We rent automation to small factories that need a robot for a few months: driving screws, laying adhesive, moving parts between trays. We need a four-axis benchtop SCARA robot whose whole arm lifts on a column. Our units are carried in vans, bolted down by people who have never owned a robot, and knocked by trolleys. A dented cover should come off at our depot with hex keys, without disturbing a drive.

Operators teach points by pushing the unpowered arm sideways by hand. It must never sink when power fails, or if one drive element breaks. Emergency stops must suit ISO 10218-1. Work is indoors, at 5 to 40 °C, in ordinary workshop dust. Cost matters: this is a middle-priced machine.

Our bench plates have four M8 holes: two 274 mm apart and, 152 mm in front, two 156 mm apart. Our tools clamp on a 16 h7 stub, 25 mm long, with a flat. They need 15 wires and four 4 mm air tubes.

| Need | Target |
|---|---|
| Payload | 5 kg |
| Reach | 440 mm |
| Nearest working radius | 160 mm or less |
| Vertical stroke | 100 mm |
| Shoulder swing | at least ±80° |
| Tool rotation | at least 1.5 turns in all |
| Speed: lift, arm joints, tool | 250 mm/s, 120°/s, 800°/s |
| Repeatability | ±0.05 mm |
| Mass with operator boxes | at most 50 kg |
| Bench taken by base and column | at most 400 x 350 mm, plugs aside |
| Highest point, any position | at most 950 mm above the bench |
| Supply | 115 or 230 V, 200 W mean |
| Life before overhaul | 3 million cycles |
| Volume | 300 a year |

---

**What 5 kg at 440 mm asks**

I split the reach into links of 260 and 180 mm. With the elbow folded to 150° the tool comes in to √(260² + 180² − 2·260·180·cos 30°) = 138 mm, inside the 160 mm asked.

I allow 12 kg for the carriage with its motors, 4 kg for the first link and 1 kg for the second. With payload, the lift moves 22 kg, or 216 N. About the shoulder, the payload's inertia is 5 × 0.44² = 0.97 kg m², and the links bring it to about 1.2. The tipping moment there is 49 N × 0.44 m plus the links' share, about 30 N m.

Backlash decides the reducers. A planetary gearbox with three arcminutes of play would let the tip wander 0.38 mm at full reach, against the ±0.05 mm wanted. I choose strain-wave units of 50 to 1, size 17 at the shoulder and 14 at the elbow. Their crossed-roller outputs also carry the links.

**Three drives through one shoulder**

The elbow motor could sit on the elbow. Its 0.7 kg would add only 0.05 kg m², so weight is no argument against it. Its motor and encoder cables would have to flex through the shoulder, though, and a tool motor at the tip would take two more cables through both joints. On rented machines I want no power cable in the arm, so all three motors stay on the carriage.

The elbow motor stands on the shoulder axis. A 10 mm shaft, coupled to the motor's own, runs down through the shoulder reducer's 19 mm bore to a belt in the first link. The shoulder motor therefore moves 65 mm behind the axis and drives by a 1 to 1 belt. The tool motor stands below, on the same axis. A belt in a case under the first link (16 to 44 teeth) and another in the second link (20 to 40) reduce it by 5.5. The price is coupling: the controller must turn the elbow and tool motors whenever an earlier joint moves.

The torques then work out as follows:

- **Shoulder:** 0.83 N m × 50, less losses, gives 29 N m peak; I rate it at 14. That accelerates 1.2 kg m² at 12 rad/s², so 140°/s takes 0.2 s, at about 1,170 rpm on the motor.
- **Elbow:** while the shoulder accelerates so, a straight arm's payload pushes back with 5 kg × 5.3 m/s² × 0.18 m = 4.8 N m. The elbow is rated at 5.4 and peaks at 14.
- **Tool:** 1.4 N m peak pulls 73 N in the last belt, on a pulley radius of 19.1 mm. At 1,000°/s its motor turns at about 920 rpm.

A hollow journal under the link runs in a 6005 bearing in the shelf, 84 mm below the reducer's output face. It shares the 30 N m with the reducer's own bearing; if it took all of it, the pair of forces would be roughly 360 N. Two thin sensor leads lie coiled in the shelf and climb through the journal's 16 mm bore. They are the only wires inside the arm; the user's wires and tubes go on outside it from the carriage top.

**A lift that holds its load**

At 250 mm/s a screw of 5 mm lead would need 3,000 rpm, where a stepper has little torque left. A 16 mm lead gives 320 mm/s at 1,200 rpm, but it runs back under load. The brake therefore sits on the screw itself, below the belt from the motor, so once applied it holds the arm even with the belt broken. The lift's encoder is on the motor, though, and would not sense a broken belt while the brake is released. A second encoder therefore hangs over a magnet in the screw's top end, and the controller drops the brake when the two disagree.

A counterweight for the 17 kg of empty arm and carriage would take the machine to about 60 kg. Two extension springs do the work instead. They pull 186 N with the lift down and 52 N with it up (0.67 N/mm each, stretched 139 and 39 mm). The worst hold is at the top: 216 − 52 = 164 N, or 0.42 N m on the screw, against a 1 N m brake. The drive is rated at 290 N.

Four blocks on two size 15 rails carry the carriage. With the arm straight out the moment is about 62 N m, or some 205 N a block over their 150 mm spacing. Urethane buffers wait 3 mm beyond each end of travel.

**Making 300 a year**

The column frame measures 247 x 470 x 90 mm. As a solid block it would weigh 28 kg, most of it cut away. I sand-cast it in A356, with 2° of draft, an 8 mm web, 12 mm ribs and 2.5 mm of stock on the outer faces and pads. Die-casting tools would not pay at this volume.

Links, deck, shelf, saddle and the thick plates are milled from 6061, because bearing seats and dowels must agree. The first link's pockets leave a 5.8 mm floor and 8.5 mm walls. Shafts are turned from 303 stainless and the journal from C45. The sheet covers are 1.2 mm steel, laser-cut, bent, partly welded and powder-coated: they dent where a moulding might crack, and need no mould. The spring yoke is 6 mm S235.

I buy motors with encoders, the screw's encoder, reducers, rails, ball screw, brake, belts, bearings, drivers, supplies, pendant and boxes. A closed R100 chain takes cables and tubes from column to carriage. The controller sits in the column, its connectors on the chassis back. Stop buttons break two relay channels whose contacts lie in series before the brake. Two timed relays, also in series, cut the drivers 0.5 s later.

**Building and mending**

Frame, rails, screw, brake and saddle go together first. The head, which is the carriage with its arm, is built separately, located by two dowels and bolted to the saddle with six M6 screws. Boards, chassis, chain and covers follow. Belts are tensioned by sliding motors or idlers.

The column's front covers come off sideways with the lift down, and the carriage's upper cover lifts and draws forward. Three covers go round the cable chain or the shoulder. Closed loops would be stiffer, but to change them the chain's leads would have to be drawn out, or the arm taken apart. The column's lid is therefore in two: the rear part draws back from the chain, and the front one lifts and goes out sideways under the chain's arch. The first link's cover is in two as well: the long part draws off past the elbow, once that is bent clear of the second link's cable holder, and the short one back from the hub with the arm swung to one side. The shelf's cover is forked behind the shoulder. Once its screws are out, it draws forward with the arm swung to one side.

**Against the brief**

- **Payload:** met on the torques above, for a load centred on the tool's axis. The first link's section is about 46,000 mm⁴, so 5 kg at full reach bends the tip down some 0.4 mm from that link alone, and a bent elbow adds twist. Heights should be taught under load.
- **Reach, inner radius and stroke:** met, at 440, 138 and 100 mm.
- **Swing and rotation:** met, at ±90° and two turns in all.
- **Speeds:** to be tested. The gearing gives 320 mm/s, 140°/s and 1,000°/s at motor speeds of about 900 to 1,250 rpm, but the steppers' torque at those speeds on 24 V must be measured.
- **Repeatability:** to be tested. A full 0.72° motor step is 0.11 mm at the tip, so it rests on microstepping and on belt stiffness.
- **Mass:** met on an estimated 43 kg.
- **Bench area:** met, at 334 x 300 mm, measured over the air fittings at the back.
- **Height:** met. The chain's arch stands at 792 mm with the lift down and rises half the stroke, to about 842 mm, with perhaps 11 mm of play.
- **Supply:** both voltages met. The mean of 200 W is to be tested; the two supplies are rated for 181 W of output together, and peaks go higher for up to 5 s.
- **No sinking:** met when power fails, with 2.4 times the torque needed. Missed if the lift's belt breaks while the brake is released: a loaded arm, and from most heights an empty one, then sinks until the screw's own encoder disagrees with the motor's and the brake drops. Without that encoder it would sink until a stop. The short fall until the brake grips must be measured. Missed too if the ball screw or its nut breaks, or if the brake fails with the power off: only the springs then carry the load, with 52 to 186 N against 216. A catch between carriage and rails must be added for all these cases; it isn't in the model yet. Whether any fall before it grips is allowed must still be asked of the buyer.
- **Hand teaching:** to be tested. Shoulder and elbow have no brakes, but the reducers' friction must suit a hand. Without power the arm coasts, so a stop brakes the joints under power before the timed relays cut it after 0.5 s, while the lift's brake drops at once. From 140°/s, at 12 rad/s², the shoulder takes 0.2 s and 14° to stand. The stopping distance still needs measuring, also for a power failure, when the arm does coast.
- **ISO 10218-1:** to be assessed on the built stop circuit.
- **Life:** to be tested. The spring hooks, at up to 790 N/mm² each stroke, are my first suspects.
- **Bench bolts:** met, to the sizes given.
- **Wires and air:** met. The holders along the arm take a 14 mm bundle. The four tubes alone would fill a 10 mm one; with the 15 wires in a 6 mm cable they need 12 mm.
- **Tool stub:** met. It is turned to 15.99 mm; 15.98 mm would be 0.002 mm under h7's lower limit. It stands 25.5 mm out of the boss at the arm's tip, so that a tool pushed right home turns 0.5 mm clear. If it were 3.5 mm shorter, only 22 of its 25 mm would be free.
- **Cover changes:** met. The three covers named part from the chain or shoulder, at some loss of stiffness.
- **Vans and knocks:** not shown. Nothing holds the shoulder and elbow on the road, so a transport lock must be added, and the shock on rails, reducers and bearings worked out.
- **Dust and temperature:** to be tested.
- **Volume and price:** not costed.

design.py (build123d, millimetres) builds the pieces and their assembly, and ends with product, the parts list, where each made piece names the folder of its shop programs. Its other words: bodies: what moves as one, the first standing still; joins: how the copies of a body hold; joints: a tree, each at 0 in the pose drawn; loops: pins that close a linkage; couples: gears, screws, belts and cables; springs: their two ends; cables: drawn only; order: each copy with the way it comes from, and how far; show: about six seconds of the product at work; stands: false if it is held, hung or bolted down; mounted: what a wall, door or bench holds; beside: lies by the product; carries: the load of its use; yearly: how many are made in a year; spec: the ratings, loads, sizes and flows of such a product; drives: what moves each axis; tools: tool points with their payload. Part 1 of 4:

FILE: design.py
"""Four-axis benchtop SCARA with a lifting arm: reach 440, stroke 100, payload 5 kg."""

import functools
import math
from dataclasses import dataclass

from build123d import *


# ---------------------------------------------------------------- axes
# The pieces of a link have their origin on one of its axes; heights are above the bench, with the lift down.
ARM, FOREARM, STROKE = 260, 180, 100
SHOULDER_SWING, ELBOW_SWING, TOOL_SWING = 90, 150, 360
SHOULDER_ANGLE, ELBOW_ANGLE, TOOL_ANGLE = 68.5, -13.5, -63
SKIN, PANEL, BRACKET, PLATE = 1.2, 1.5, 2, 3  # sheet of the covers, the chassis, the brackets and the loaded plates
FIT, SEAM, LEAD_IN = 0.3, 0.3, 0.3  # play under a cover, gap between covers, chamfer at a seat
PRESS, BEARING_PRESS = 0.02, 0.01  # by which the seat of a dowel, and of a bearing, is tight
SLIP = 0.01  # play of the one ring of a bearing that is pushed home by hand

# ---------------------------------------------------------------- column
BASE_T, BASE_FRONT, BASE_BACK, BASE_HALF = 15, -68, -385, 95
EAR_BACK, EAR_FRONT, EAR_ROOT, EAR_HALF = -254, -182, -125, 150
BENCH_HOLES, BASE_EDGE = [(-240, -137), (-240, 137), (-88, -78), (-88, 78)], 3
BENCH_BOLT, BENCH_SINK = 8, (14, 8.5)  # ISO 4762 M8; the heads are sunk, so that the covers slide off over them
COLUMN_FACE, COLUMN_CORNER, COLUMN_BACK = -120, -196, -393
COLUMN_HALF, FACE_HALF, COLUMN_FOOT, COLUMN_TOP = 125, 64, 15.5, 610
LAP_BACK, LAP_FRONT, LAP_LOW, LAP_HIGH = -257, -240, 35, 488  # the stepped seam between the two covers
LAP_SCREW_X, REAR_SCREW_X = -248, -329
FRONT_SCREWS_Z, REAR_SCREWS_Z = (25, 497), (46, 262, 477)
LID_Z, COLUMN_IN = COLUMN_TOP - SKIN, COLUMN_HALF - SKIN - FIT
LID_SCREWS, LID_HOLES = [(-141, 0), (-240, 0), (-256, -48), (-256, 48)], [(-224, 44), (-163, 44)]
COVER_POST, COVER_POSTS = 45, (20, 23)  # length; y and z of the two that hold the front covers' feet
FRAME_BACK, WEB_BACK, WEB_FRONT, FRAME_FRONT, FRAME_TOP = -256, -214, -206, COLUMN_FACE - SKIN - COVER_POST, 485
PARTING, PAD_X, DRAFT = (WEB_BACK + WEB_FRONT) / 2, -204, 2
FOOT_T, FLANGE_T, RIB_T, RIBS_Z = 16, 14, 12, (80, 230, 380)
RAIL_X, RAIL_Y, RAIL_LOW, RAIL_LENGTH, RAIL_PITCH = -170, 50, 144, 340, 60  # size 15 rails
RAIL_SIZE, GUIDE_H, BLOCK_HOLES, BLOCKS_Z, LAND = 15, 28, 26, (200, 350), 22
RAIL_SEAT_LOW, FRAME_STOCK, FRAME_HOLE = RAIL_LOW - 20, 2.5, 8.5
FRAME_HOLES = [(0, 245), (88, 330), (-88, 330), (88, 150), (-88, 150)]  # for leads, and for clamping on the mill
RAIL_HOLES_Z = [RAIL_LOW + 20 + RAIL_PITCH * k for k in range(6)]
SADDLE_BACK, SADDLE_FRONT, SADDLE_HALF = RAIL_X + GUIDE_H, -130, 69
SADDLE_LOW, SADDLE_HIGH, SADDLE_RIB = 166, 437, 12
BLOCK_HALF, SADDLE_BAND = 17, SADDLE_BACK - 3  # the band stands between the guide blocks
SCREW_X, SCREW_D, LEAD, LIFT_CENTRES = -175, 16, 16, 90  # ball screw 16 x 16
NUT_Z, NUT_HOUSING_T, NUT_D, NUT_FLANGE, NUT_CIRCLE = 337, 30, 32, 10, 42
SUPPORT_Z, SUPPORT_T, BRAKE_T, BRAKE_CIRCLE = 299, 20, 32, 48
TOP_T, TOP_FRONT, TOP_BACK, MOTOR_WALL = 20, -152, -299, 6
TOP_Z, LIFT_MOTOR_X = FRAME_TOP + TOP_T, SCREW_X - LIFT_CENTRES
THRUST_TOP = TOP_Z + 0.6  # the thrust bearings stand proud even when each is 0.25 narrow, so that their cap clamps them
THRUST_Z, LIFT_BELT_Z = THRUST_TOP - 16, 520.2
ENCODER_FOOT, ENCODER_PLATE_Z = (-184, 33), TOP_Z + 35  # the screw's own encoder hangs 1.1 above its top end
LIFT_SLIDE = (-1.5, 8.5)  # of the lift motor; right in, its belt passes the pulleys' flanges
BUFFER_X, BUFFER_Y, BUFFER_D, BUFFER_H, BUFFER_STUD = -196, 26, 12, 15, 10
OVERRUN = 11  # room beyond each end of the stroke; the buffers stop the lift within 6, from top speed at peak force
SPRING_X, SPRING_Y, YOKE_T, ANCHOR_EYE, ANCHOR_STUD = -190, 98, 6, 10, 6
SPRING_WIRE, SPRING_D, SPRING_COILS, SPRING_FREE = 2.5, 26, 46, 160  # 0.67 N/mm each, at most 790 N/mm2 in the hooks
SPRING_LOW, SPRING_HIGH = SADDLE_LOW + ANCHOR_EYE, FRAME_TOP - ANCHOR_EYE
LIFT_SENSOR_Y, LIFT_SENSOR_Z, LIFT_FLAG_Z = 76, 365, 261
HAT_BACK, HAT_FRONT, HAT_HALF, HAT_FOOT = -262, -132, 60, 82

# ---------------------------------------------------------------- controller
PANEL_X, CHASSIS_LOW, CHASSIS_HIGH, CHASSIS_LIP = -387, 17, 507, 104
PANEL_IN = PANEL_X + PANEL
CHASSIS_SCREWS = [(y, z) for y in (-111, 111) for z in (RIBS_Z[0], RIBS_Z[-1])]
WINDOW_HALF, WINDOW_LOW, WINDOW_HIGH = 100, 35, 287  # opening for the connectors
DSUB_PITCH = {9: 25, 15: 33.3, 25: 47, 37: 63.5}  # screw centres of D-sub shells, IEC 60807
DSUB_BODY, DSUB_CUTOUT = (5.7, 10.7), (4.5, 11.4)  # IEC 60807 rear shell and cut-out: shorter than the screw centres by, and height
PORTS = {  # pins, y, z
    "inputs": (37, -45, 270), "outputs": (37, 45, 270), "com 1": (9, -70, 245), "com 2": (9, -28, 245),
    "com 3": (9, 14, 245), "user": (15, 64, 245), "pendant": (25, -45, 220), "switch box": (25, 45, 220)}
INLET_Y, INLET_Z, INLET_HOLES, AIR_Y, AIR_Z = -60, 62, 40, (20, 40, 60, 80), 52
PORT_FLANGE, JACK_POST, PLUG_EAR = 1, 5, 3
SUPPLY_Y, LOGIC_Y, SUPPLY_Z = -28, 84, 150
DRIVERS_Y, DRIVER_Z, DRIVER_H, DRIVER_DEPTH = (-66, -22, 22, 66), 350, 100, 70
FAN_Z, FAN, FAN_HOLES, EARTH_Y, EARTH_Z = 458, 60, 50, -15, 75
BOARD_W, BOARD_T, BOARD_Y, BOARD_GAP, BOARD_RIM, BOARD_Z = 100, 2, 52, 10, 5, sum(RIBS_Z[:2]) / 2
PROCESSOR_HOLES, IO_HOLES = [[(z - BOARD_Z, v * (BOARD_W / 2 - BOARD_RIM)) for z in ribs for v in (-1, 1)] for ribs in (RIBS_Z[:2], RIBS_Z)]
AXES = ("lift", "shoulder", "elbow", "tool")
PROCESSOR_PLUGS = {  # middle of each header on its board
    **{f"{axis} {kind}": (u, 22 * k - 33) for kind, u in (("encoder", 64), ("home", 52), ("driver", 40)) for k, axis in enumerate(AXES)},
    "com 1": (-64, -33), "com 2": (-64, -17), "com 3": (-64, -1), "pendant": (-64, 15), "5 V": (-64, 33), "link": (0, -42), "screw encoder": (28, -4)}
IO_PLUGS = {
    **{f"{axis} drive": (212, v) for axis, v in zip(AXES, (-30, 30, -16, 16))}, "24 V": (78, 0), "brake": (74, 22), "fan": (74, 33),
    "switch box": (42, -39), "pendant stop": (61, -38), "outer stop": (67, -38), "link": (0, 43), "inputs": (-44, -39), "outputs": (5, -39)}

# ---------------------------------------------------------------- cable chain
LINK, CHAIN_H, CHAIN_HALF, CHAIN_BORE = 46, 36, 36.5, 57
CHAIN_BEND, CHAIN_PLAY = 28, 2  # with its play, a chain of R100 bends so far, and so far back; this keeps its arch
CHAIN_GAP, BACK_GAP = [CHAIN_H / 2 * math.tan(math.radians(a / 2)) for a in (CHAIN_BEND, CHAIN_PLAY)]  # there the inner, and the outer, bars of two links meet
CHAIN_X, CHAIN_Z, CHAIN_TURNS = -284, 611, (0, 11, 18.5, 26.5, 26.5, 26.5, 26.5, 25.5, 19, 0, 0)
CHAIN_TAB = CHAIN_X + CHAIN_H / 2

# ---------------------------------------------------------------- carriage
NOSE, CARRIAGE_BACK, CARRIAGE_LOW, CARRIAGE_TOP = 65, -113, 66, 547
INSIDE = NOSE - SKIN - FIT
SLOPE_X, SLOPE, UPPER_LOW = 4, 62, 327  # the sloping face of the upper cover
NOTCH_X, SLOT_X, SHELF_TOP, SHELF_LOW, WEDGE_TOP = -51.8, -36.8, 254, 217, 187
WEDGE_X, WEDGE_TIP, WEDGE_R, SLOT_FOOT = -19, 38, 20, -20.5
BACK_X, BACK_T = -110, 12  # carriage plate
FRONT_X = BACK_X + BACK_T
UPSTAND_X, UPSTAND_TOP, SHELF_COVER_X = -62, 270, -46.5
BUMPER, BUMPER_X, BUMPER_Y, BUMPER_WALL = 15, -60.5, 56, 5  # the first link meets these 1.4 degrees beyond its range
HORN_Y, HORN_ANGLE = (31, 41), 5  # and the shelf's horns at this angle, before any cover
CABLE_X, CABLE_Y, CABLE_HOLE = -76, 41, 15  # way down through bridge, deck and shelf
SERVICE_Z, FITTING_X, FITTINGS_Y, USER_X, TOP_NOTCH = CARRIAGE_TOP - SKIN - FIT, -16, (-30, -10, 10, 30), -38, 41
HUB_TOP, DECK_T, BRIDGE_TOP, BRIDGE_T = 330, 20, 411, 8
TOOL_BRACKET_T, SLOT_REBATE = 8, SKIN + FIT
SHOULDER_CENTRES, ELBOW_MOTOR_Z, TOOL_MOTOR_Z = 65, 445, WEDGE_TOP - TOOL_BRACKET_T
MOTOR_EAR, SHOULDER_SLIDE = (-50, 38), (-1.5, 1.5)  # where the shoulder motor's plate is screwed down, and how far it slides
JOURNAL_D, JOURNAL_BORE, JOURNAL_FLANGE, JOURNAL_LOW, SHELF_BEARING_Z = 25, 16, 68, 239, 240
FLAG_Z, FLAG_R, FLAG_TAB, SENSOR_LEAD_Y = 261, 53, 9, 24
SHOULDER_VANE, ELBOW_VANE = (83, 190), (-10, 180)  # each covers its sensor over one half of the range, which tells the way home

# ---------------------------------------------------------------- links
ARM_HALF, ARM_LOW, ARM_TOP, ARM_SCREWS_X, ARM_SCREWS_Z = 44, 257, 324, (59, 161, ARM), 262
ELBOW_POST, ARM_POST, ELBOW_POSTS_CIRCLE = 40, 60, 72  # the posts under the first link's top
BEAM_HALF, BEAM_TOP, BEAM_FLOOR = ARM_HALF - SKIN - FIT, ARM_TOP - SKIN - ELBOW_POST, ARM_TOP - SKIN - ARM_POST
BEAM_BORE, HUB_MOUTH, HUB_NECK, HUB_SHOULDER = 48, 52, 62, ARM_TOP - 2
ELBOW_BELT_Z = 311
CAP_D, CAP_TOP, CAP_SCREWS = 86, 338, [(0, 25), (27, -2), (-27, -2)]
BLOCK_BACK, BLOCK_FRONT, BLOCK_SCREWS = 68, 130, [(x, y) for x in (78, 120) for y in (-19, 19)]
BLOCK_CABLE_X = (BLOCK_BACK + BLOCK_FRONT) / 2
CASE_HALF, CASE_LOW, CASE_TOP, CASE_WALL, CASE_CEILING = 27, 192, 216, 2.5, 211
CASE_BOSSES, CASE_BELT_Z, DOG_Z = [(60, -2), (135, -5), (195, -5)], 199, 207.5
FORE_ROOT, FORE_TIP, FORE_LOW, FORE_TOP, FORE_EDGE, TIP_BOSS = 33, 26, 223, 253, 1.5, (46, 3)
FORE_FLOOR, FORE_CEILING, FORE_BELT_Z, FORE_BOSSES = 229, 245, 237, [(38, -3.5), (112, -6), (150, -6)]
PILOT_H, FORE_RIM = 2.5, 52  # depth of the H7 recess that centres a reducer's h7 output, and its rim on the second link
SHAFT_D, DRIVE_D, COLLAR_D, COLLAR_T, FLAT = 8, 10, 10.5, 1.5, 0.5
STUB_D, STUB_LOW, SPINDLE_D = 16, 194.5, 17  # tool stub 16 h7, 25 long and 0.5 clear of the boss
CLAMP_TOP, CLAMP_LOW, TOOL_LOW, FINGER_LOW = 213.5, 191.5, 166.5, 154.5
TOOL_SIDE, POCKET_X, POCKET_Z, POCKET_D, POCKET_DEEP = -12, 3, 174.5, 11, 8
HOLDER_X, HOLDER_SCREWS, FORE_HOLDER_X, CAP_HOLDER = 112, 24, 161, (2, -20)
ELBOW_SENSOR_X, ELBOW_STOP_X, TOOL_SENSOR_X, HEAD_RECESS = 218, 181, 218, 2.4
SENSOR_STUD = BEAM_TOP - FORE_TOP - SKIN - 0.8  # the elbow's sensor is set 0.8 above its steel flag


@dataclass(frozen=True)
class Idler:
    """A roller on a belt's back. Its pin is screwed on from outside, and slides in a slot across the link."""
    d: float
    width: float
    reach: float  # from its foot to the belt's middle
    x: float
    y: float  # where the belt is taut
    ends: tuple  # of the slot


ELBOW_IDLER = Idler(30, 11, ELBOW_BELT_Z - BEAM_TOP, 180, 19.3, (15, 25))
CASE_IDLER = Idler(16, 8, CASE_CEILING - CASE_BELT_Z, 180, 13.8, (8, 16))
FORE_IDLER = Idler(20, 11, FORE_BELT_Z - FORE_FLOOR, 75, 9.7, (6, 15.5))


@dataclass(frozen=True)
class Reducer:
    """A hollow strain-wave unit, as in its catalogue; the output looks down."""
    flange: float
    circle: float
    screws: int
    body: float
    seat: float  # output face to flange seat
    depth: float  # flange seat to the body's end
    reach: float  # output face to the input's end
    bore: float
    shaft: float
    output: float
    output_circle: float
    input: float
    input_circle: float

    def dowel(self):
        """Its place on the output, between two screws."""
        return angles_of(self.output_circle, [180 / self.screws])


SIZE_17 = Reducer(84, 74, 12, 64, 20, 28.5, 55.5, 19, 24, 54, 40, 32, 25.5)
SIZE_14 = Reducer(74, 64, 8, 54, 19, 26, 51.5, 14, 18, 45, 34, 27, 20.5)
RATIO, REDUCER_FLANGE, OUTPUT_PROUD = 50, 7, 3
DECK_Z, ELBOW_OUTPUT = HUB_TOP + SIZE_17.seat, FORE_TOP - 0.6
DECK_TOP, ELBOW_SEAT = DECK_Z + DECK_T, ELBOW_OUTPUT + SIZE_14.seat


@dataclass(frozen=True)
class Teeth:
    """A belt profile: pitch, tooth depth and width, pitch line above the lands, back above the pitch line."""
    pitch: float
    depth: float
    width: float
    line: float
    back: float

    def radius(self, count):
        return count * self.pitch / (2 * math.pi)


HTD5, GT3 = Teeth(5, 2.16, 3.05, 0.57, 1.17), Teeth(3, 1.14, 1.9, 0.38, 0.9)
MAIN_TEETH, ELBOW_TEETH = 24, 25
MOTOR_TEETH, RELAY_TEETH, FORE_TEETH, SPINDLE_TEETH = 16, 44, 20, 40  # at peak torque the belts pull 33 and 73 N, and may pull 120 and 180
PULLEY_FACE, PULLEY_H, FORE_PULLEY_H, PULLEY_RING = 11, 13.4, 13, 1.6
CASE_FACE, CASE_PULLEY_H, MOTOR_HUB = 7.4, 9.4, 8  # the motor pulley's set screw lies so far under the belt
SHOULDER_BELT_Z = HUB_TOP + SIZE_17.reach + PULLEY_RING + PULLEY_FACE / 2
HUB_CEILING = ELBOW_BELT_Z + PULLEY_H / 2 + COLLAR_T
HUB_BEARING_Z = HUB_CEILING + COLLAR_T  # the drive shaft's lower bearing stands on a ledge
MOTOR, MOTOR_HOLES, MOTOR_PILOT, MOTOR_SHAFT, ENCODER_H = 60, 50, 36, 24, 17.5  # 60 mm frame
SMALL_MOTOR, SMALL_HOLES, SMALL_PILOT = 42, 31, 22  # 42 mm frame
MOTOR_LENGTH = {"lift": 87, "shoulder": 57.5, "elbow": 46.5, "tool": 47}
BEARINGS = {  # bore, outside, width, inner ring's outside
    "688": (8, 16, 5, 10.6), "6803": (17, 26, 5, 19.9),
    "6000": (10, 26, 8, 15.1), "7001": (12, 28, 8, 17.1), "6005": (25, 47, 12, 32)}
SEATS = {name: sizes[1] - (0 if name == "7001" else BEARING_PRESS) for name, sizes in BEARINGS.items()}  # the 7001s are clamped
SLIP_SEATS = {name: BEARINGS[name][1] + SLIP for name in ("688", "6803")}

# ---------------------------------------------------------------- frames
UP, DOWN, AHEAD, BACK, LEFT, RIGHT = (0, 0, 1), (0, 0, -1), (1, 0, 0), (-1, 0, 0), (0, 1, 0), (0, -1, 0)
BENCH = Location()
ON_ARM = Location((0, 0, 0), (0, 0, SHOULDER_ANGLE))
ON_ELBOW = ON_ARM * Location((ARM, 0, 0))
ON_FOREARM = ON_ELBOW * Location((0, 0, 0), (0, 0, ELBOW_ANGLE))
ON_TIP = ON_FOREARM * Location((FOREARM, 0, 0))
ON_TOOL = ON_TIP * Location((0, 0, 0), (0, 0, TOOL_ANGLE))
ON_RELAY = ON_ELBOW * Location((0, 0, 0), (0, 0, -90))
ON_SCREW = Location((SCREW_X, 0, 0))
ON_LIFT_MOTOR = Location((LIFT_MOTOR_X, 0, 0))
ON_SHOULDER_MOTOR = Location((-SHOULDER_CENTRES, 0, 0))
ON_TOOL_MOTOR = Location((0, 0, 0), (0, 0, 45))


def place(point, z_way=UP, x_way=None):
    return Location(Plane(origin=point, x_dir=x_way, z_dir=z_way))


def at_height(z, turn=0):
    return Location((0, 0, z), (0, 0, turn))


def spot(frame, *point):
    """A point of a frame, in the product."""
    return [round(v, 4) for v in (frame * Location(point)).position]


def heading(frame, way):
    """A direction of a frame, in the product."""
    return [round(v, 6) for v in (frame * Location(way)).position - frame.position]


def circle_of(diameter, count, start=0):
    return angles_of(diameter, [start + 360 * k / count for k in range(count)])


def angles_of(diameter, angles):
    return [(diameter / 2 * math.cos(math.radians(a)), diameter / 2 * math.sin(math.radians(a))) for a in angles]


def square_of(side, x=0):
    return [(x + u * side / 2, v * side / 2) for u in (-1, 1) for v in (-1, 1)]


def pairs(*points):
    """The points, and their twins across the robot's middle plane."""
    return [(p[0], side * p[1], *p[2:]) for p in points for side in (-1, 1)]


def level(points, z, x=0):
    return [(x + u, v, z) for u, v in points]


def chain_frames():
    """The place of each link's first pin, from the column's lid to the carriage; the last is the end bracket's."""
    frames, x, z, angle = [], CHAIN_X, CHAIN_Z, 90
    for turn in (*CHAIN_TURNS, 0):
        angle -= turn
        frames.append(Location((x, 0, z), (0, -angle, 0)))
        x, z = x + LINK * math.cos(math.radians(angle)), z + LINK * math.sin(math.radians(angle))
    return frames


*ON_LINKS, ON_CHAIN_END = chain_frames()
CHAIN_END_X, _, CHAIN_END_Z = ON_CHAIN_END.position
ON_PROCESSOR, ON_IO = [place((FRAME_BACK - BOARD_GAP, y, BOARD_Z), BACK, UP) for y in (BOARD_Y, -BOARD_Y)]
ON_PENDANT = Location((78, 385, 0), (0, 0, 152))
ON_SWITCH_BOX = Location((-125, 305, 0), (0, 0, 180))
ON_BUTTON_BOXES = [Location((130, 70, 0), (0, 0, 92)), Location((22, 195, 0), (0, 0, 60))]
ON_JUNCTION_BOX = Location((276, 272, 0), (0, 0, 67))
BOX_H, PENDANT_H, END_PLATE, GLAND_Z, GLANDS_Y = 58, 35, 1.5, 26, (-22, 22)
SWITCH_BOX, BUTTON_BOX, JUNCTION_BOX = (240, 70), (110, 68), (100, 100)

# ---------------------------------------------------------------- fixings
# Every screw and set screw goes in with medium thread-locking compound, but for those of covers and earth.
PITCH = {3: 0.5, 4: 0.7, 5: 0.8, 6: 1, 8: 1.25}
CLEARANCE = {3: 3.4, 4: 4.5, 5: 5.5, 6: 6.6, 8: 9}
COUNTERBORE = {3: 6, 4: 8, 5: 9.5, 6: 11, 8: 15}
CAP_HEAD, BUTTON_HEAD, SUNK_HEAD = {3: 5.5, 4: 7, 5: 8.5, 6: 10, 8: 13}, {3: (5.7, 1.65), 4: (7.6, 2.2)}, 2.24
KEY = {"cap": {3: 2.5, 4: 3, 5: 4, 6: 5, 8: 6}, "button": {3: 2, 4: 2.5}, "sunk": {3: 2, 4: 2.5}, "set": {3: 1.5, 4: 2, 5: 2.5}}
CLINCH, CLINCH_SIZES = "Clinch nut", {3: (4.2, 6.3, 1.5), 4: (5.4, 7.9, 2)}  # hole, body, height
WASHER = {"Washer": 0.8, "Toothed washer": 0.5}


@dataclass(frozen=True)
class Fixing:
    """A set of like screws, studs or dowels, and the holes that they need."""
    kind: str  # cap, button, sunk, set, stud or dowel
    d: float
    length: float
    points: list  # where the heads bear; the middle of a dowel
    way: tuple  # in which they are driven
    grip: float = 0  # from the head to the tapped piece
    through: tuple = ()  # made pieces with clearance holes
    into: str = ""  # made piece with the tapped holes
    body: str = "column"
    frame: Location = BENCH
    sink: float = 0  # depth of the counterbore
    open_at: float = 0  # thickness of the tapped piece, where the hole goes right through
    pitch: float = 0  # if not coarse
    mirrored: bool = False  # as many again on the other side
    washer: str = ""  # under the head, within the grip
    nut: str = ""  # behind a sheet that is too thin to tap

    def seats(self):
        own = [(Vector(p), Vector(self.way)) for p in self.points]
        return own + [(Vector(p.X, -p.Y, p.Z), Vector(w.X, -w.Y, w.Z)) for p, w in own if self.mirrored]


def side_screws(points, half, through, into, d=4, length=8, washer="", **more):
    """Button screws on both sides of a cover, or of a pair of covers, at (x, z)."""
    under, covers = WASHER.get(washer, 0), through if isinstance(through, tuple) else (through,)
    return Fixing("button", d, length, [(x, -half - under, z) for x, z in points], LEFT, under + SKIN + FIT, covers, into, mirrored=True, washer=washer, **more)


def idler_screw(idler, z, way, grip, length=8, **more):
    return Fixing("button", 4, length, [(idler.x, idler.y, z - way[2] * grip)], way, grip, **more)


def port_screws(names, x):
    return on_panel([(y + u * DSUB_PITCH[pins] / 2, z) for pins, y, z in map(PORTS.get, names) for u in (-1, 1)], x)


def on_panel(points, x=PANEL_X):
    return [(x, y, z) for y, z in points]


CARRIAGE, ON_BEAM, ON_FORE = dict(body="carriage"), dict(body="arm", frame=ON_ARM), dict(body="forearm", frame=ON_FOREARM)
ON_TOP, FRONT_COVERS, ELBOW_POSTS = dict(body="arm", frame=ON_ELBOW), ("Right cover", "Left cover"), angles_of(ELBOW_POSTS_CIRCLE, (-45, 45))
HUB_ANGLES, HUB_CIRCLE = (75, 110, 145, -75, -110, -145), 72
NUT_HOLES, BRAKE_HOLES = angles_of(NUT_CIRCLE, (60, 120, 240, 300)), circle_of(BRAKE_CIRCLE, 3, 60)
CHAIN_SCREW, WALL_SCREW_Y, NOTCH_SCREW_Z, SLOT_SCREW_Z = (26, 15), 51, 297, 203
SENSOR_HOLES, SENSOR_FOOT = 19, 3
BOARD_SEATS = [(board, u, v) for board, holes in ((ON_PROCESSOR, PROCESSOR_HOLES), (ON_IO, IO_HOLES)) for u, v in holes]

FIXINGS = {
    # column
    "foot dowels": Fixing("dowel", 6, 16, pairs((-238, 45, BASE_T)), UP, through=("Base plate", "Column frame")),
    "foot": Fixing("cap", 8, 20, [*pairs((-238, 90, 8.5), (-189, 78, 8.5)), (-238, 0, 8.5), (-189, 0, 8.5)], UP, 6.5, ("Base plate",), "Column frame", sink=8.5, open_at=FOOT_T + 4),
    "rails": Fixing("cap", 4, 20, pairs(*[(RAIL_X + 9.7, RAIL_Y, z) for z in RAIL_HOLES_Z]), BACK, 9.7, (), "Column frame"),
    "support": Fixing("cap", 6, 20, pairs((WEB_BACK + 1, 18, SUPPORT_Z + SUPPORT_T / 2)), AHEAD, PAD_X - WEB_BACK - 1, ("Column frame",), "Screw support", sink=2),
    "brake": Fixing("cap", 3, 40, level(BRAKE_HOLES, SUPPORT_Z - BRAKE_T, SCREW_X), UP, BRAKE_T, (), "Screw support"),
    "ball nut": Fixing("cap", 4, 20, level(NUT_HOLES, NUT_Z - NUT_FLANGE, SCREW_X), UP, NUT_FLANGE, (), "Nut housing", **CARRIAGE),
    "lower buffers": Fixing("stud", 4, BUFFER_STUD, pairs((BUFFER_X, BUFFER_Y, SUPPORT_Z + SUPPORT_T)), DOWN, into="Screw support"),
    "upper buffers": Fixing("stud", 4, BUFFER_STUD, pairs((BUFFER_X, BUFFER_Y, FRAME_TOP)), UP, into="Top plate"),
    "upper anchors": Fixing("stud", 5, ANCHOR_STUD, pairs((SPRING_X, SPRING_Y, FRAME_TOP)), UP, into="Top plate"),
    "lower anchors": Fixing("stud", 5, ANCHOR_STUD, pairs((SPRING_X, SPRING_Y, SADDLE_LOW)), DOWN, into="Spring yoke", open_at=YOKE_T, **CARRIAGE),
    "yoke": Fixing("cap", 5, 16, pairs((-132, RAIL_Y, SADDLE_LOW - YOKE_T)), UP, YOKE_T, ("Spring yoke",), "Saddle", **CARRIAGE),
    "top dowels": Fixing("dowel", 6, 16, pairs((-215, 116, FRAME_TOP)), UP, through=("Column frame", "Top plate")),
    "top plate": Fixing("cap", 6, 25, pairs((-194, RAIL_Y, TOP_Z - 6.5), (-231, 116, TOP_Z - 6.5)), DOWN, TOP_T - 6.5, ("Top plate",), "Column frame", sink=6.5),
    "bearing cap": Fixing("cap", 4, 10, level(circle_of(42, 4, 45), THRUST_TOP + PLATE, SCREW_X), DOWN, THRUST_TOP + PLATE - TOP_Z, ("Bearing cap",), "Top plate"),
    "lift motor": Fixing("cap", 4, 12, level(square_of(MOTOR_HOLES), TOP_Z + WASHER["Washer"], LIFT_MOTOR_X), DOWN, MOTOR_WALL + WASHER["Washer"], washer="Washer"),
    "screw pulley": Fixing("set", 4, 8, [(SHAFT_D / 2 - FLAT + 8, 0, LIFT_BELT_Z)], BACK, body="lift screw", frame=ON_SCREW),
    "lift pulley": Fixing("set", 4, 8, [(SHAFT_D / 2 - FLAT + 8, 0, LIFT_BELT_Z)], BACK, body="lift rotor", frame=ON_LIFT_MOTOR),
    "encoder posts": Fixing("stud", 4, 8, pairs((*ENCODER_FOOT, TOP_Z)), DOWN, into="Top plate"),
    "encoder plate": Fixing("button", 4, 8, pairs((*ENCODER_FOOT, ENCODER_PLATE_Z + BRACKET)), DOWN, BRACKET, ("Encoder plate",)),
    "screw encoder": Fixing("button", 3, 6, pairs((SCREW_X, 8.5, ENCODER_PLATE_Z + BRACKET)), DOWN, BRACKET, ("Encoder plate",)),
    "blocks": Fixing("cap", 4, 16, pairs(*[(SADDLE_FRONT, RAIL_Y + u, z + v) for z in BLOCKS_Z for u, v in square_of(BLOCK_HOLES)]), BACK, SADDLE_FRONT - SADDLE_BACK, ("Saddle",), **CARRIAGE),
    "nut housing": Fixing("cap", 5, 25, pairs((SADDLE_FRONT, 24, NUT_Z + 7), (SADDLE_FRONT, 24, NUT_Z + 23)), BACK, SADDLE_FRONT - SADDLE_BAND, ("Saddle",), "Nut housing", **CARRIAGE),  # tightened once the nut has settled on its screw
    "lift flag": Fixing("button", 3, 6, [(SADDLE_BACK - SKIN, 62, LIFT_FLAG_Z + v) for v in (-8, 8)], AHEAD, SKIN, ("Lift flag",), "Saddle", **CARRIAGE),
    "lift sensor": Fixing("button", 3, 8, [(PAD_X + SENSOR_FOOT, LIFT_SENSOR_Y, LIFT_SENSOR_Z + v * SENSOR_HOLES / 2) for v in (-1, 1)], BACK, SENSOR_FOOT, (), "Column frame"),
    "head bracket": Fixing("cap", 4, 10, pairs((-244, 73, TOP_Z + BRACKET), (-212, 73, TOP_Z + BRACKET)), DOWN, BRACKET, ("Head bracket",), "Top plate"),
    "chain start": Fixing("cap", 4, 6, pairs((CHAIN_TAB - 2, CHAIN_SCREW[1], CHAIN_Z - CHAIN_SCREW[0])), AHEAD, 2, (), "Head bracket", open_at=BRACKET, nut=CLINCH),
    # controller
    "standoffs": Fixing("stud", 3, 6, [tuple(spot(board, u, v, -BOARD_GAP)) for board, u, v in BOARD_SEATS], AHEAD, into="Column frame"),
    "boards": Fixing("button", 3, 6, [tuple(spot(board, u, v, BOARD_T)) for board, u, v in BOARD_SEATS], AHEAD, BOARD_T),
    "chassis": Fixing("cap", 4, 10, on_panel(CHASSIS_SCREWS, FRAME_BACK - PANEL), AHEAD, PANEL, ("Chassis",), "Column frame"),
    "motor supply": Fixing("button", 3, 5, on_panel([(SUPPLY_Y + u, SUPPLY_Z) for u in (-39, 39)]), AHEAD, PANEL, ("Chassis",)),
    "logic supply": Fixing("button", 3, 5, on_panel([(LOGIC_Y, SUPPLY_Z + v) for v in (-27.5, 27.5)]), AHEAD, PANEL, ("Chassis",)),
    "drivers": Fixing("cap", 3, 6, on_panel([(y, DRIVER_Z + v) for y in DRIVERS_Y for v in (-55, 55)], PANEL_IN + 2), BACK, 2, (), "Chassis", open_at=PANEL, nut=CLINCH),
    "fan": Fixing("cap", 4, 30, on_panel([(u, FAN_Z + v) for u, v in square_of(FAN_HOLES)], PANEL_IN + 25), BACK, 25, (), "Chassis", open_at=PANEL, nut=CLINCH),
    "ports": Fixing("stud", 3, 6, port_screws(PORTS, PANEL_X - PORT_FLANGE), AHEAD, PORT_FLANGE, (), "Chassis", open_at=PANEL, nut="Jack nut"),
    "plugs": Fixing("button", 3, 6, port_screws(("pendant", "switch box", "inputs"), PANEL_X - PORT_FLANGE - JACK_POST - PLUG_EAR), AHEAD, PLUG_EAR),
    "inlet": Fixing("button", 3, 8, on_panel([(INLET_Y, INLET_Z + v * INLET_HOLES / 2) for v in (-1, 1)], PANEL_X - 3), AHEAD, 3, (), "Chassis", open_at=PANEL, nut=CLINCH),
    "earth": Fixing("cap", 4, 6, on_panel([(EARTH_Y, EARTH_Z)], PANEL_IN + 1.3), BACK, 1.3, (), "Chassis", open_at=PANEL, nut=CLINCH),
    "floor": Fixing("button", 4, 8, pairs((-374, 83, BASE_T + SKIN), (-270, 83, BASE_T + SKIN)), DOWN, SKIN, ("Column floor",), "Base plate"),
    # column covers
    "front cover": side_screws([(LAP_SCREW_X, FRONT_SCREWS_Z[0])], COLUMN_HALF, FRONT_COVERS, "Column frame"),
    "front cover top": side_screws([(LAP_SCREW_X, FRONT_SCREWS_Z[1])], COLUMN_HALF, FRONT_COVERS, "Top plate"),
    "front posts": Fixing("stud", 4, 8, pairs((FRAME_FRONT, *COVER_POSTS)), BACK, into="Column frame"),
    "front cover foot": Fixing("button", 4, 8, pairs((COLUMN_FACE, *COVER_POSTS)), BACK, SKIN, FRONT_COVERS),
    "rear cover": side_screws([(LAP_SCREW_X, z) for z in REAR_SCREWS_Z], COLUMN_HALF, "Rear cover", "Column frame"),
    "rear cover back": side_screws([(REAR_SCREW_X, z) for z in FRONT_SCREWS_Z], COLUMN_HALF, "Rear cover", "Chassis", 4, 6, "Toothed washer", open_at=PANEL, nut=CLINCH),  # these earth the cover
    "lid": Fixing("button", 4, 6, level(LID_SCREWS, COLUMN_TOP), DOWN, SKIN, ("Lid", "Rear lid"), "Head bracket", open_at=BRACKET, nut=CLINCH),
    # carriage
    "saddle dowels": Fixing("dowel", 5, 16, pairs((BACK_X, RAIL_Y, 180)), AHEAD, through=("Saddle", "Carriage plate"), open_at=BACK_T, **CARRIAGE),
    "saddle": Fixing("cap", 6, 25, pairs(*[(FRONT_X, RAIL_Y, z) for z in (344.5, 420.5, 431)]), BACK, BACK_T, ("Carriage plate",), "Saddle", **CARRIAGE),
    "shelf": Fixing("cap", 6, 20, pairs((BACK_X + 6.5, 22, 228), (BACK_X + 6.5, 22, 260)), AHEAD, BACK_T - 6.5, ("Carriage plate",), "Shelf", sink=6.5, **CARRIAGE),  # tightened once the shelf has settled on the journal
    "deck dowels": Fixing("dowel", 5, 16, pairs((FRONT_X, CABLE_Y, DECK_Z + DECK_T / 2)), BACK, through=("Deck", "Carriage plate"), open_at=BACK_T, **CARRIAGE),
    "deck": Fixing("cap", 6, 16, pairs(*[(BACK_X + 6.5, y, DECK_Z + DECK_T / 2) for y in (11, 56)]), AHEAD, BACK_T - 6.5, ("Carriage plate",), "Deck", sink=6.5, **CARRIAGE),
    "shoulder reducer": Fixing("cap", 3, 14, level(circle_of(SIZE_17.circle, SIZE_17.screws), DECK_Z - REDUCER_FLANGE), UP, REDUCER_FLANGE, (), "Deck", **CARRIAGE),
    "shoulder pulley": Fixing("cap", 3, 16, level(circle_of(SIZE_17.input_circle, 6), SHOULDER_BELT_Z + PULLEY_FACE / 2), DOWN, PULLEY_FACE + PULLEY_RING, ("Shoulder pulley",), body="shoulder input"),
    "bridge dowels": Fixing("dowel", 5, 16, pairs((-46, 57, DECK_TOP)), UP, through=("Deck", "Motor bridge"), **CARRIAGE),
    "bridge": Fixing("cap", 5, 50, pairs((-72, 57, BRIDGE_TOP), (-20, 57, BRIDGE_TOP)), DOWN, BRIDGE_TOP - DECK_TOP, ("Motor bridge",), "Deck", **CARRIAGE),
    "shoulder motor": Fixing("cap", 4, 8, level(square_of(MOTOR_HOLES), BRIDGE_TOP, -SHOULDER_CENTRES), UP, PLATE, ("Motor plate",), **CARRIAGE),
    "motor plate": Fixing("cap", 4, 10, pairs((*MOTOR_EAR, BRIDGE_TOP + PLATE + WASHER["Washer"])), DOWN, PLATE + WASHER["Washer"], (), "Motor bridge", open_at=BRIDGE_T, washer="Washer", **CARRIAGE),
    "shoulder motor pulley": Fixing("set", 4, 8, [(SHAFT_D / 2 - FLAT + 8, 0, SHOULDER_BELT_Z)], BACK, body="shoulder rotor", frame=ON_SHOULDER_MOTOR),
    "elbow motor": Fixing("cap", 4, 50, level(square_of(MOTOR_HOLES), BRIDGE_TOP - BRIDGE_T), UP, ELBOW_MOTOR_Z - BRIDGE_TOP + BRIDGE_T, ("Motor bridge", "Coupling housing"), **CARRIAGE),
    "coupling top": Fixing("set", 4, 5, [(SHAFT_D / 2 - FLAT + 5, 0, BRIDGE_TOP + 14.5)], BACK, body="elbow drive", frame=ON_ARM),
    "coupling foot": Fixing("set", 4, 5, [(SHAFT_D / 2 - FLAT + 5, 0, BRIDGE_TOP + 5.5)], BACK, body="elbow drive", frame=ON_ARM),
    "drive pulley": Fixing("set", 4, 8, [(SHAFT_D / 2 - FLAT + 8, 0, ELBOW_BELT_Z)], BACK, body="elbow drive", frame=ON_ARM),
    "shoulder sensor": Fixing("button", 3, 8, pairs((UPSTAND_X + SENSOR_FOOT, SENSOR_HOLES / 2, FLAG_Z)), BACK, SENSOR_FOOT, (), "Shelf", **CARRIAGE),
    "bumpers": Fixing("cap", 4, 12, pairs((BUMPER_X + BUMPER_WALL, BUMPER_Y, ARM_SCREWS_Z)), BACK, BUMPER_WALL, (), "Shelf", sink=BUMPER - BUMPER_WALL, **CARRIAGE),
    "notch posts": Fixing("stud", 4, 8, pairs((FRONT_X, WALL_SCREW_Y, NOTCH_SCREW_Z)), BACK, into="Carriage plate", open_at=BACK_T, **CARRIAGE),
    "slot posts": Fixing("stud", 4, 8, pairs((FRONT_X, WALL_SCREW_Y, SLOT_SCREW_Z)), BACK, into="Carriage plate", open_at=BACK_T, **CARRIAGE),
    "tool bracket dowels": Fixing("dowel", 4, 12, pairs((FRONT_X, 36, TOOL_MOTOR_Z + TOOL_BRACKET_T / 2)), BACK, through=("Tool motor bracket", "Carriage plate"), open_at=BACK_T, **CARRIAGE),
    "tool bracket": Fixing("cap", 4, 16, pairs((BACK_X + 6.5, 20, TOOL_MOTOR_Z + TOOL_BRACKET_T / 2)), AHEAD, BACK_T - 6.5, ("Carriage plate",), "Tool motor bracket", sink=6.5, **CARRIAGE),
    "tool motor": Fixing("cap", 3, 8, level(circle_of(SMALL_HOLES * math.sqrt(2), 4), WEDGE_TOP - 4.6), DOWN, TOOL_BRACKET_T - 4.6, ("Tool motor bracket",), sink=4.6, **CARRIAGE),
    "tool motor pulley": Fixing("set", 3, 4, [(2 + 4, 0, CASE_BELT_Z - MOTOR_HUB)], BACK, body="tool rotor", frame=ON_ARM),
    "service bracket": Fixing("cap", 4, 10, pairs((FRONT_X + BRACKET, 51, 526)), BACK, BRACKET, ("Service bracket",), "Carriage plate", open_at=BACK_T, **CARRIAGE),
    "user port": Fixing("stud", 3, 6, pairs((USER_X, DSUB_PITCH[15] / 2, SERVICE_Z + PORT_FLANGE)), DOWN, PORT_FLANGE, (), "Service bracket", open_at=BRACKET, nut="Jack nut", **CARRIAGE),
    "chain end": Fixing("cap", 4, 10, pairs((FRONT_X + 2, CHAIN_SCREW[1], CHAIN_END_Z - CHAIN_SCREW[0])), BACK, 2, (), "Carriage plate", open_at=BACK_T, **CARRIAGE),
    # carriage covers
    "notch wall": Fixing("button", 4, 8, pairs((NOTCH_X, WALL_SCREW_Y, NOTCH_SCREW_Z)), BACK, SKIN, ("Notch wall",), **CARRIAGE),
    "slot wall": Fixing("button", 4, 8, pairs((SLOT_X, WALL_SCREW_Y, SLOT_SCREW_Z)), BACK, SKIN, ("Slot wall",), **CARRIAGE),
    "upper cover top": side_screws([(-87, 389)], NOSE, "Upper cover", "Motor bridge", open_at=14, **CARRIAGE),
    "upper cover front": side_screws([(-4, 364)], NOSE, "Upper cover", "Deck", **CARRIAGE),
    "upper cover foot": side_screws([(-87, 263)], NOSE, "Upper cover", "Shelf", **CARRIAGE),
    "shelf cover": side_screws([(-4, 236)], NOSE, "Shelf band", "Shelf", **CARRIAGE),
    "lower cover": side_screws([(-87, 226), (-50, 226)], NOSE, "Lower cover", "Shelf", **CARRIAGE),
    # first link
    "hub dowels": Fixing("dowel", 4, 12, level(angles_of(HUB_CIRCLE, (127.5, -127.5)), BEAM_TOP), UP, through=("Arm beam", "Shoulder hub"), **ON_BEAM),
    "hub": Fixing("cap", 4, 30, level(angles_of(HUB_CIRCLE, HUB_ANGLES), HUB_SHOULDER - 16), DOWN, HUB_SHOULDER - 16 - BEAM_TOP, ("Shoulder hub",), "Arm beam", sink=16, **ON_BEAM),
    "shoulder dowel": Fixing("dowel", 3, 6, level(SIZE_17.dowel(), HUB_TOP), UP, through=("Shoulder hub",), **ON_BEAM),
    "shoulder output": Fixing("cap", 3, 12, level(circle_of(SIZE_17.output_circle, SIZE_17.screws), HUB_CEILING + 3), UP, HUB_TOP - HUB_CEILING - 3, ("Shoulder hub",), sink=3, **ON_BEAM),
    "journal": Fixing("sunk", 4, 12, level(circle_of(57, 4, 45), ARM_LOW), UP, BEAM_FLOOR - ARM_LOW, ("Journal",), "Arm beam", **ON_BEAM),
    "elbow reducer": Fixing("cap", 3, 14, level(circle_of(SIZE_14.circle, SIZE_14.screws, 22.5), ELBOW_SEAT - REDUCER_FLANGE, ARM), UP, REDUCER_FLANGE, (), "Arm beam", open_at=BEAM_TOP - ELBOW_SEAT, **ON_BEAM),
    "elbow pulley": Fixing("cap", 3, 16, level(circle_of(SIZE_14.input_circle, 6), ELBOW_BELT_Z + PULLEY_FACE / 2), DOWN, PULLEY_FACE + PULLEY_RING, ("Elbow pulley",), body="elbow input", frame=ON_ELBOW),
    "elbow idler": idler_screw(ELBOW_IDLER, BEAM_TOP, UP, 6, 12, **ON_BEAM),
    "elbow sensor": Fixing("stud", 5, SENSOR_STUD, [(ELBOW_SENSOR_X, 0, BEAM_TOP)], DOWN, into="Arm beam", open_at=BEAM_TOP - ARM_LOW, pitch=0.5, **ON_BEAM),
    "elbow stop": Fixing("stud", 6, 10, [(ELBOW_STOP_X, 0, ARM_LOW)], UP, into="Arm beam", **ON_BEAM),
    "arm post": Fixing("stud", 3, 5, [(HOLDER_X, -HOLDER_SCREWS / 2, BEAM_FLOOR)], DOWN, into="Arm beam", open_at=BEAM_FLOOR - ARM_LOW, **ON_BEAM),
    "elbow posts": Fixing("stud", 3, 6, level(ELBOW_POSTS, BEAM_TOP, ARM), DOWN, into="Arm beam", **ON_BEAM),
    "arm top": Fixing("button", 3, 6, level(ELBOW_POSTS, ARM_TOP), DOWN, SKIN, ("Arm top",), **ON_TOP),
    "block": Fixing("cap", 5, 16, level(BLOCK_SCREWS, BEAM_FLOOR), DOWN, BEAM_FLOOR - ARM_LOW, ("Arm beam",), "Spacer block", **ON_BEAM),
    "case dowels": Fixing("dowel", 4, 8, pairs((BLOCK_CABLE_X, 20, CASE_TOP)), DOWN, through=("Spacer block", "Belt case"), open_at=CASE_TOP - CASE_CEILING, **ON_BEAM),
    "case": Fixing("cap", 5, 16, level(BLOCK_SCREWS, CASE_CEILING), UP, CASE_TOP - CASE_CEILING, ("Belt case",), "Spacer block", **ON_BEAM),
    "case idler": idler_screw(CASE_IDLER, CASE_CEILING, DOWN, CASE_TOP - CASE_CEILING - HEAD_RECESS, **ON_BEAM),
    "tool sensor": Fixing("cap", 3, 12, [(TOOL_SENSOR_X, 0, CASE_CEILING - 7.4)], UP, 7.4, (), "Belt case", open_at=CASE_TOP - CASE_CEILING, **ON_BEAM),
    "case floor": Fixing("button", 3, 8, level(CASE_BOSSES, CASE_LOW), UP, SKIN, ("Case floor",), "Belt case", **ON_BEAM),
    # first link, outside
    "key plug": Fixing("button", 3, 4, [(ARM - 1.5, -CASE_HALF, DOG_Z)], LEFT, into="Belt case", open_at=CASE_WALL + 0.3, **ON_BEAM),
    "arm cover": side_screws([(x, ARM_SCREWS_Z) for x in ARM_SCREWS_X[:2]], ARM_HALF, "Arm cover", "Arm beam", 3, 5, **ON_BEAM),
    "arm cover elbow": side_screws([(ARM_SCREWS_X[2] - 1, ARM_SCREWS_Z)], ARM_HALF, "Arm cover", "Arm beam", 3, 5, open_at=5.2, **ON_BEAM),
    "arm cover back": Fixing("button", 4, 8, [(-ARM_HALF, 0, 305)], AHEAD, SKIN + FIT, ("Hub cover",), "Shoulder hub", **ON_BEAM),
    "shoulder flag": Fixing("button", 4, 8, [(-BEAM_HALF + 1 - SKIN, 0, 277)], AHEAD, SKIN, ("Shoulder flag",), "Arm beam", **ON_BEAM),
    "cap": Fixing("button", 3, 20, level(CAP_SCREWS, CAP_TOP), DOWN, CAP_TOP - ARM_TOP, ("Elbow cap",), "Arm top", open_at=SKIN, nut=CLINCH, **ON_TOP),
    "cap holder": Fixing("button", 3, 8, [(CAP_HOLDER[0], CAP_HOLDER[1] + v * HOLDER_SCREWS / 2, CAP_TOP + 3) for v in (-1, 1)], DOWN, 3, (), "Elbow cap", open_at=CAP_TOP - ARM_TOP, **ON_TOP),
    "arm holder": Fixing("button", 3, 8, [(HOLDER_X - ARM, HOLDER_SCREWS / 2, ARM_TOP + 3)], DOWN, 3, (), "Arm top", open_at=SKIN, nut=CLINCH, **ON_TOP),
    "arm holder post": Fixing("button", 3, 8, [(HOLDER_X - ARM, -HOLDER_SCREWS / 2, ARM_TOP + 3)], DOWN, 3 + SKIN, ("Arm top",), **ON_TOP),
    # second link and tool
    "elbow dowel": Fixing("dowel", 3, 6, level(SIZE_14.dowel(), ELBOW_OUTPUT), UP, through=("Forearm",), **ON_FORE),
    "elbow flag": Fixing("button", 3, 6, level(angles_of(68, (0, 45)), FORE_TOP + SKIN), DOWN, SKIN, ("Elbow flag",), "Forearm", **ON_FORE),
    "elbow output": Fixing("cap", 3, 8, level(circle_of(SIZE_14.output_circle, SIZE_14.screws), FORE_CEILING + 3), UP, ELBOW_OUTPUT - FORE_CEILING - 3, ("Forearm",), sink=3, **ON_FORE),
    "bearing plate": Fixing("sunk", 4, 12, level(FORE_BOSSES, FORE_LOW), UP, FORE_FLOOR - FORE_LOW, ("Bearing plate",), "Forearm", **ON_FORE),
    "forearm idler": idler_screw(FORE_IDLER, FORE_FLOOR, UP, FORE_FLOOR - FORE_LOW - HEAD_RECESS, **ON_FORE),
    "forearm holder": Fixing("button", 3, 8, pairs((FORE_HOLDER_X, HOLDER_SCREWS / 2, FORE_TOP + 3)), DOWN, 3, (), "Forearm", open_at=FORE_TOP - FORE_CEILING, **ON_FORE),
    "relay top": Fixing("set", 4, 4, [(SHAFT_D / 2 - FLAT + 4, 0, FORE_BELT_Z)], BACK, body="relay", frame=ON_RELAY),
    "relay foot": Fixing("set", 3, 4, [(SHAFT_D / 2 - FLAT + 4, 0, DOG_Z)], BACK, body="relay", frame=ON_RELAY),
    "dog": Fixing("cap", 3, 16, [(-SHAFT_D / 2 + FLAT - 16, 0, DOG_Z)], AHEAD, body="relay", frame=ON_RELAY),
    "spindle pulley": Fixing("set", 4, 8, [(SHAFT_D / 2 - FLAT + 8, 0, FORE_BELT_Z)], BACK, body="spindle", frame=ON_TOOL),
    "tool clamp": Fixing("set", 5, 10, [(STUB_D / 2 - 1 + 10, 0, CLAMP_LOW + 12)], BACK, -3, (), "Tool clamp", body="spindle", frame=ON_TOOL, open_at=13),
    "tool body": Fixing("cap", 4, 30, [(-12, -7, TOOL_LOW + 5), (12, 7, TOOL_LOW + 5)], UP, CLAMP_LOW - TOOL_LOW - 5, ("Tool body",), "Tool clamp", body="spindle", frame=ON_TOOL, sink=5),
}


@dataclass(frozen=True)
class Bore:
    """One step of a hole: plain, counterbore, countersink, tapped or reamed."""
    kind: str
    start: Vector
    way: Vector
    d: float
    depth: float
    pitch: float = 0
    blind: bool = False

def bores_of(piece):
    """The holes that the fixings need in a made piece."""
    bores = []
    for f in FIXINGS.values():
        for start, way in f.seats():
            if f.kind == "dowel" and piece in f.through:
                side = f.through.index(piece)
                is_open = bool(side and f.open_at)
                bores.append(Bore("reamed", start, way if side else -way, f.d + (PRESS if side else -PRESS), f.open_at if is_open else f.length / 2 + 1, blind=not is_open))
            elif piece in f.through:
                bores.append(Bore("plain", start, way, CLEARANCE[f.d], f.grip))
                if f.sink:
                    bores.append(Bore("counterbore", start - way * f.sink, way, COUNTERBORE[f.d], f.sink))
                if f.kind == "sunk":
                    bores.append(Bore("countersink", start, way, SUNK_HEAD * f.d, SUNK_HEAD * f.d / 2))
            elif piece == f.into and f.nut:
                bores.append(Bore("plain", start + way * f.grip, way, CLINCH_SIZES[f.d][0] if f.nut == CLINCH else CLEARANCE[f.d], f.open_at))
            elif piece == f.into:
                pitch = f.pitch or PITCH[f.d]
                bores.append(Bore("tapped", start + way * f.grip, way, f.d, f.open_at or round(f.length - f.grip + 2 * pitch, 1), pitch, not f.open_at))
    return bores


# ---------------------------------------------------------------- features that many pieces share
CUT, KEEP, ON_BASE = Mode.SUBTRACT, Mode.INTERSECT, (Align.CENTER, Align.CENTER, Align.MIN)
ACROSS, ALONG = Plane.YZ, Plane.XZ  # sketches of (y, z) go towards +x, those of (x, z) towards -y


def contour(corners):
    """A closed wire through corners (u, v), or (u, v, radius) where they are rounded."""
    spans = []
    for before, corner, after in zip([corners[-1], *corners], corners, [*corners[1:], corners[0]]):
        point = Vector(*corner[:2])
        back, on = (Vector(*before[:2]) - point).normalized(), (Vector(*after[:2]) - point).normalized()
        radius, half = corner[2] if len(corner) > 2 else 0, math.radians(back.get_angle(on)) / 2
        leg = radius / math.tan(half)
        spans.append((point + back * leg, point + (back + on).normalized() * (radius / math.sin(half) - radius), point + on * leg) if radius else (point,))
    edges = []
    for span, following in zip(spans, [*spans[1:], spans[0]]):
        if len(span) == 3:
            edges.append(Edge.make_three_point_arc(*span))
        if (following[0] - span[-1]).length > 1e-6:
            edges.append(Edge.make_line(span[-1], following[0]))
    return Wire(edges)


def outline(*corners):
    face = Face(contour(list(corners)))
    return face if face.normal_at().Z > 0 else -face


def both_sides(*corners):
    """Corners on the -y side, from back to front, and their twins from front to back."""
    return [*corners, *[(c[0], -c[1], *c[2:]) for c in corners[::-1] if c[1]]]


def window(u0, u1, v0, v1, radius=0):
    return outline(*[(u, v, radius) for u, v in ((u0, v0), (u1, v0), (u1, v1), (u0, v1))])


def nosed(back, radius, corner=0):
    """Square at the back, half round about the shoulder axis in front."""
    return outline(*both_sides((back, -radius, corner), (radius, -radius, radius)))


def oval(root, tip, length):
    """The outline round two circles, length apart."""
    sine = (root - tip) / length
    a, b = Vector(root * sine, root * math.sqrt(1 - sine**2)), Vector(length + tip * sine, tip * math.sqrt(1 - sine**2))
    c, d = Vector(b.X, -b.Y), Vector(a.X, -a.Y)
    return Face(Wire([Edge.make_line(d, c), Edge.make_three_point_arc(c, (length + tip, 0), b), Edge.make_line(b, a), Edge.make_three_point_arc(a, (-root, 0), d)]))


def slot(x, y, length, width, turn=0):
    return Location((x, y, 0), (0, 0, turn)) * oval(width / 2, width / 2, length).moved(Location((-length / 2, 0, 0)))


def vane(inner, outer, start, end):
    """A part of a ring, between two angles."""
    inside, outside = [angles_of(2 * radius, (start, (start + end) / 2, end)) for radius in (inner, outer)]
    return Face(Wire([Edge.make_line(inside[0], outside[0]), Edge.make_three_point_arc(*outside), Edge.make_line(outside[2], inside[2]), Edge.make_three_point_arc(*inside[::-1])]))


def folded(corners, thickness):
    """The section of a folded sheet. Its one face runs through the corners, each with that face's radius; the metal lies to the left."""
    points, other = [Vector(*c[:2]) for c in corners], []
    lefts = [Vector(0, 0, 1).cross(b - a).normalized() for a, b in zip(points, points[1:])]
    for corner, point, before, after in zip(corners, points, [lefts[0], *lefts], [*lefts, lefts[-1]]):
        moved = point + (before + after) * (thickness / (1 + before.dot(after)))
        other.append((moved.X, moved.Y, corner[2] - math.copysign(thickness, before.cross(after).Z)) if len(corner) > 2 else (moved.X, moved.Y))
    return outline(*corners, *other[::-1])


def pad(sketch, start, end, mode=Mode.ADD, plane=Plane.XY):
    """Extrudes a sketch between two heights above a plane."""
    extrude(plane.offset(start) * sketch, amount=end - start, dir=plane.z_dir, mode=mode)


def block(x0, x1, y0, y1, z0, z1, mode=Mode.ADD):
    pad(window(x0, x1, y0, y1), z0, z1, mode)


def discs(diameter, start, end, centres=((0, 0),), mode=Mode.ADD, plane=Plane.XY):
    with Locations(*[Location(plane) * Location((u, v, min(start, end))) for u, v in centres]):
        Cylinder(diameter / 2, abs(end - start), align=ON_BASE, mode=mode)


def turned(*steps, centre=(0, 0), mode=Mode.ADD):
    """Revolves a profile of (diameter, z), or (diameter, z, chamfer)."""
    points, corners = [Vector(s[0] / 2, s[1]) for s in steps], []
    for step, before, point, after in zip(steps, [points[-1], *points], points, [*points[1:], points[0]]):
        corners += [tuple(point + (p - point).normalized() * step[2])[:2] for p in (before, after)] if len(step) > 2 else [tuple(point)[:2]]
    revolve(Location((*centre, 0)) * (ALONG * outline(*corners)), Axis((*centre, 0), UP), mode=mode)


def seat(diameter, mouth, floor, centre=(0, 0)):
    """A bored seat with its lead-in."""
    inward = math.copysign(LEAD_IN, floor - mouth)
    turned((0, mouth), (diameter + 2 * LEAD_IN, mouth), (diameter, mouth + inward), (diameter, floor), (0, floor), centre=centre, mode=CUT)


def flat_on(diameter, z0, z1, depth=FLAT, side=1):
    """The flat of a shaft, on which a set screw bears."""
    block(side * (diameter / 2 - depth), side * diameter, -diameter, diameter, z0, z1, CUT)


def idler_slot(idler, width, z0, z1):
    low, high = idler.ends
    pad(slot(idler.x, (low + high) / 2, high - low, width, 90), z0, z1, CUT)


def fixing_holes(piece):
    """Drills, sinks, taps and reams a piece for its fixings."""
    tools = []
    for b in bores_of(piece):
        plane = Plane(b.start, z_dir=b.way)
        if b.kind == "countersink":
            tools.append(Solid.make_cone(b.d / 2, 0.5, b.depth - 0.5, plane))
            continue
        lead = 0 if b.kind == "counterbore" else 0.2
        tools.append(Solid.make_cylinder(b.d / 2, b.depth + lead, plane.offset(-lead)))
        if b.blind and b.pitch:  # the drill goes deeper than the tap
            tools.append(Solid.make_cylinder(round(b.d - b.pitch, 1) / 2, b.depth + 3 * b.pitch, plane))
    add(tools, mode=CUT)


def grooves(teeth, count, z0, z1, start=90):
    """The tooth spaces of a belt pulley."""
    tip, half = teeth.radius(count) - teeth.line, teeth.width / 2
    space = outline((tip + 1, -half), (tip + 1, half), (tip - teeth.depth, half, half), (tip - teeth.depth, -half, half))
    extrude([at_height(z0, start + 360 * k / count) * space for k in range(count)], amount=z1 - z0, dir=UP, mode=CUT)


def side_hole(diameter, z, start, end):
    discs(diameter, start, end, [(0, z)], CUT, ACROSS)


# ================================================================ column
def make_base_plate():
    with BuildPart() as plate:
        pad(outline(*both_sides((BASE_BACK, -BASE_HALF, 8), (EAR_BACK, -BASE_HALF, 8), (EAR_BACK, -EAR_HALF, 12), (EAR_FRONT, -EAR_HALF, 12), (EAR_ROOT, -BASE_HALF, 8), (BASE_FRONT, -BASE_HALF, 8))), 0, BASE_T)
        fillet(plate.faces().sort_by(Axis.Z)[-1].edges(), BASE_EDGE)
        discs(CLEARANCE[BENCH_BOLT], 0, BASE_T, BENCH_HOLES, CUT)
        discs(BENCH_SINK[0], BASE_T - BENCH_SINK[1], BASE_T, BENCH_HOLES, CUT)
        pad(window(-365, -275, -70, 70, 12), 0, BASE_T, CUT)  # saves weight
        fixing_holes("Base plate")
    return plate.part


def drafted(y0, y1, z0, z1, x0, x1, corner, blend, mode=Mode.ADD):
    """A boss or pocket of the casting. It measures y0 to y1 and z0 to z1 at x0 and tapers towards x1, where its edge is blended."""
    root = ACROSS.offset(x0) * window(y0, y1, z0, z1, corner)
    form = Solid.extrude_taper(root if x1 > x0 else -root, (x1 - x0, 0, 0), DRAFT)
    add(form.fillet(blend, form.faces().sort_by(Axis.X)[-1 if x1 > x0 else 0].edges()) if blend else form, mode=mode)
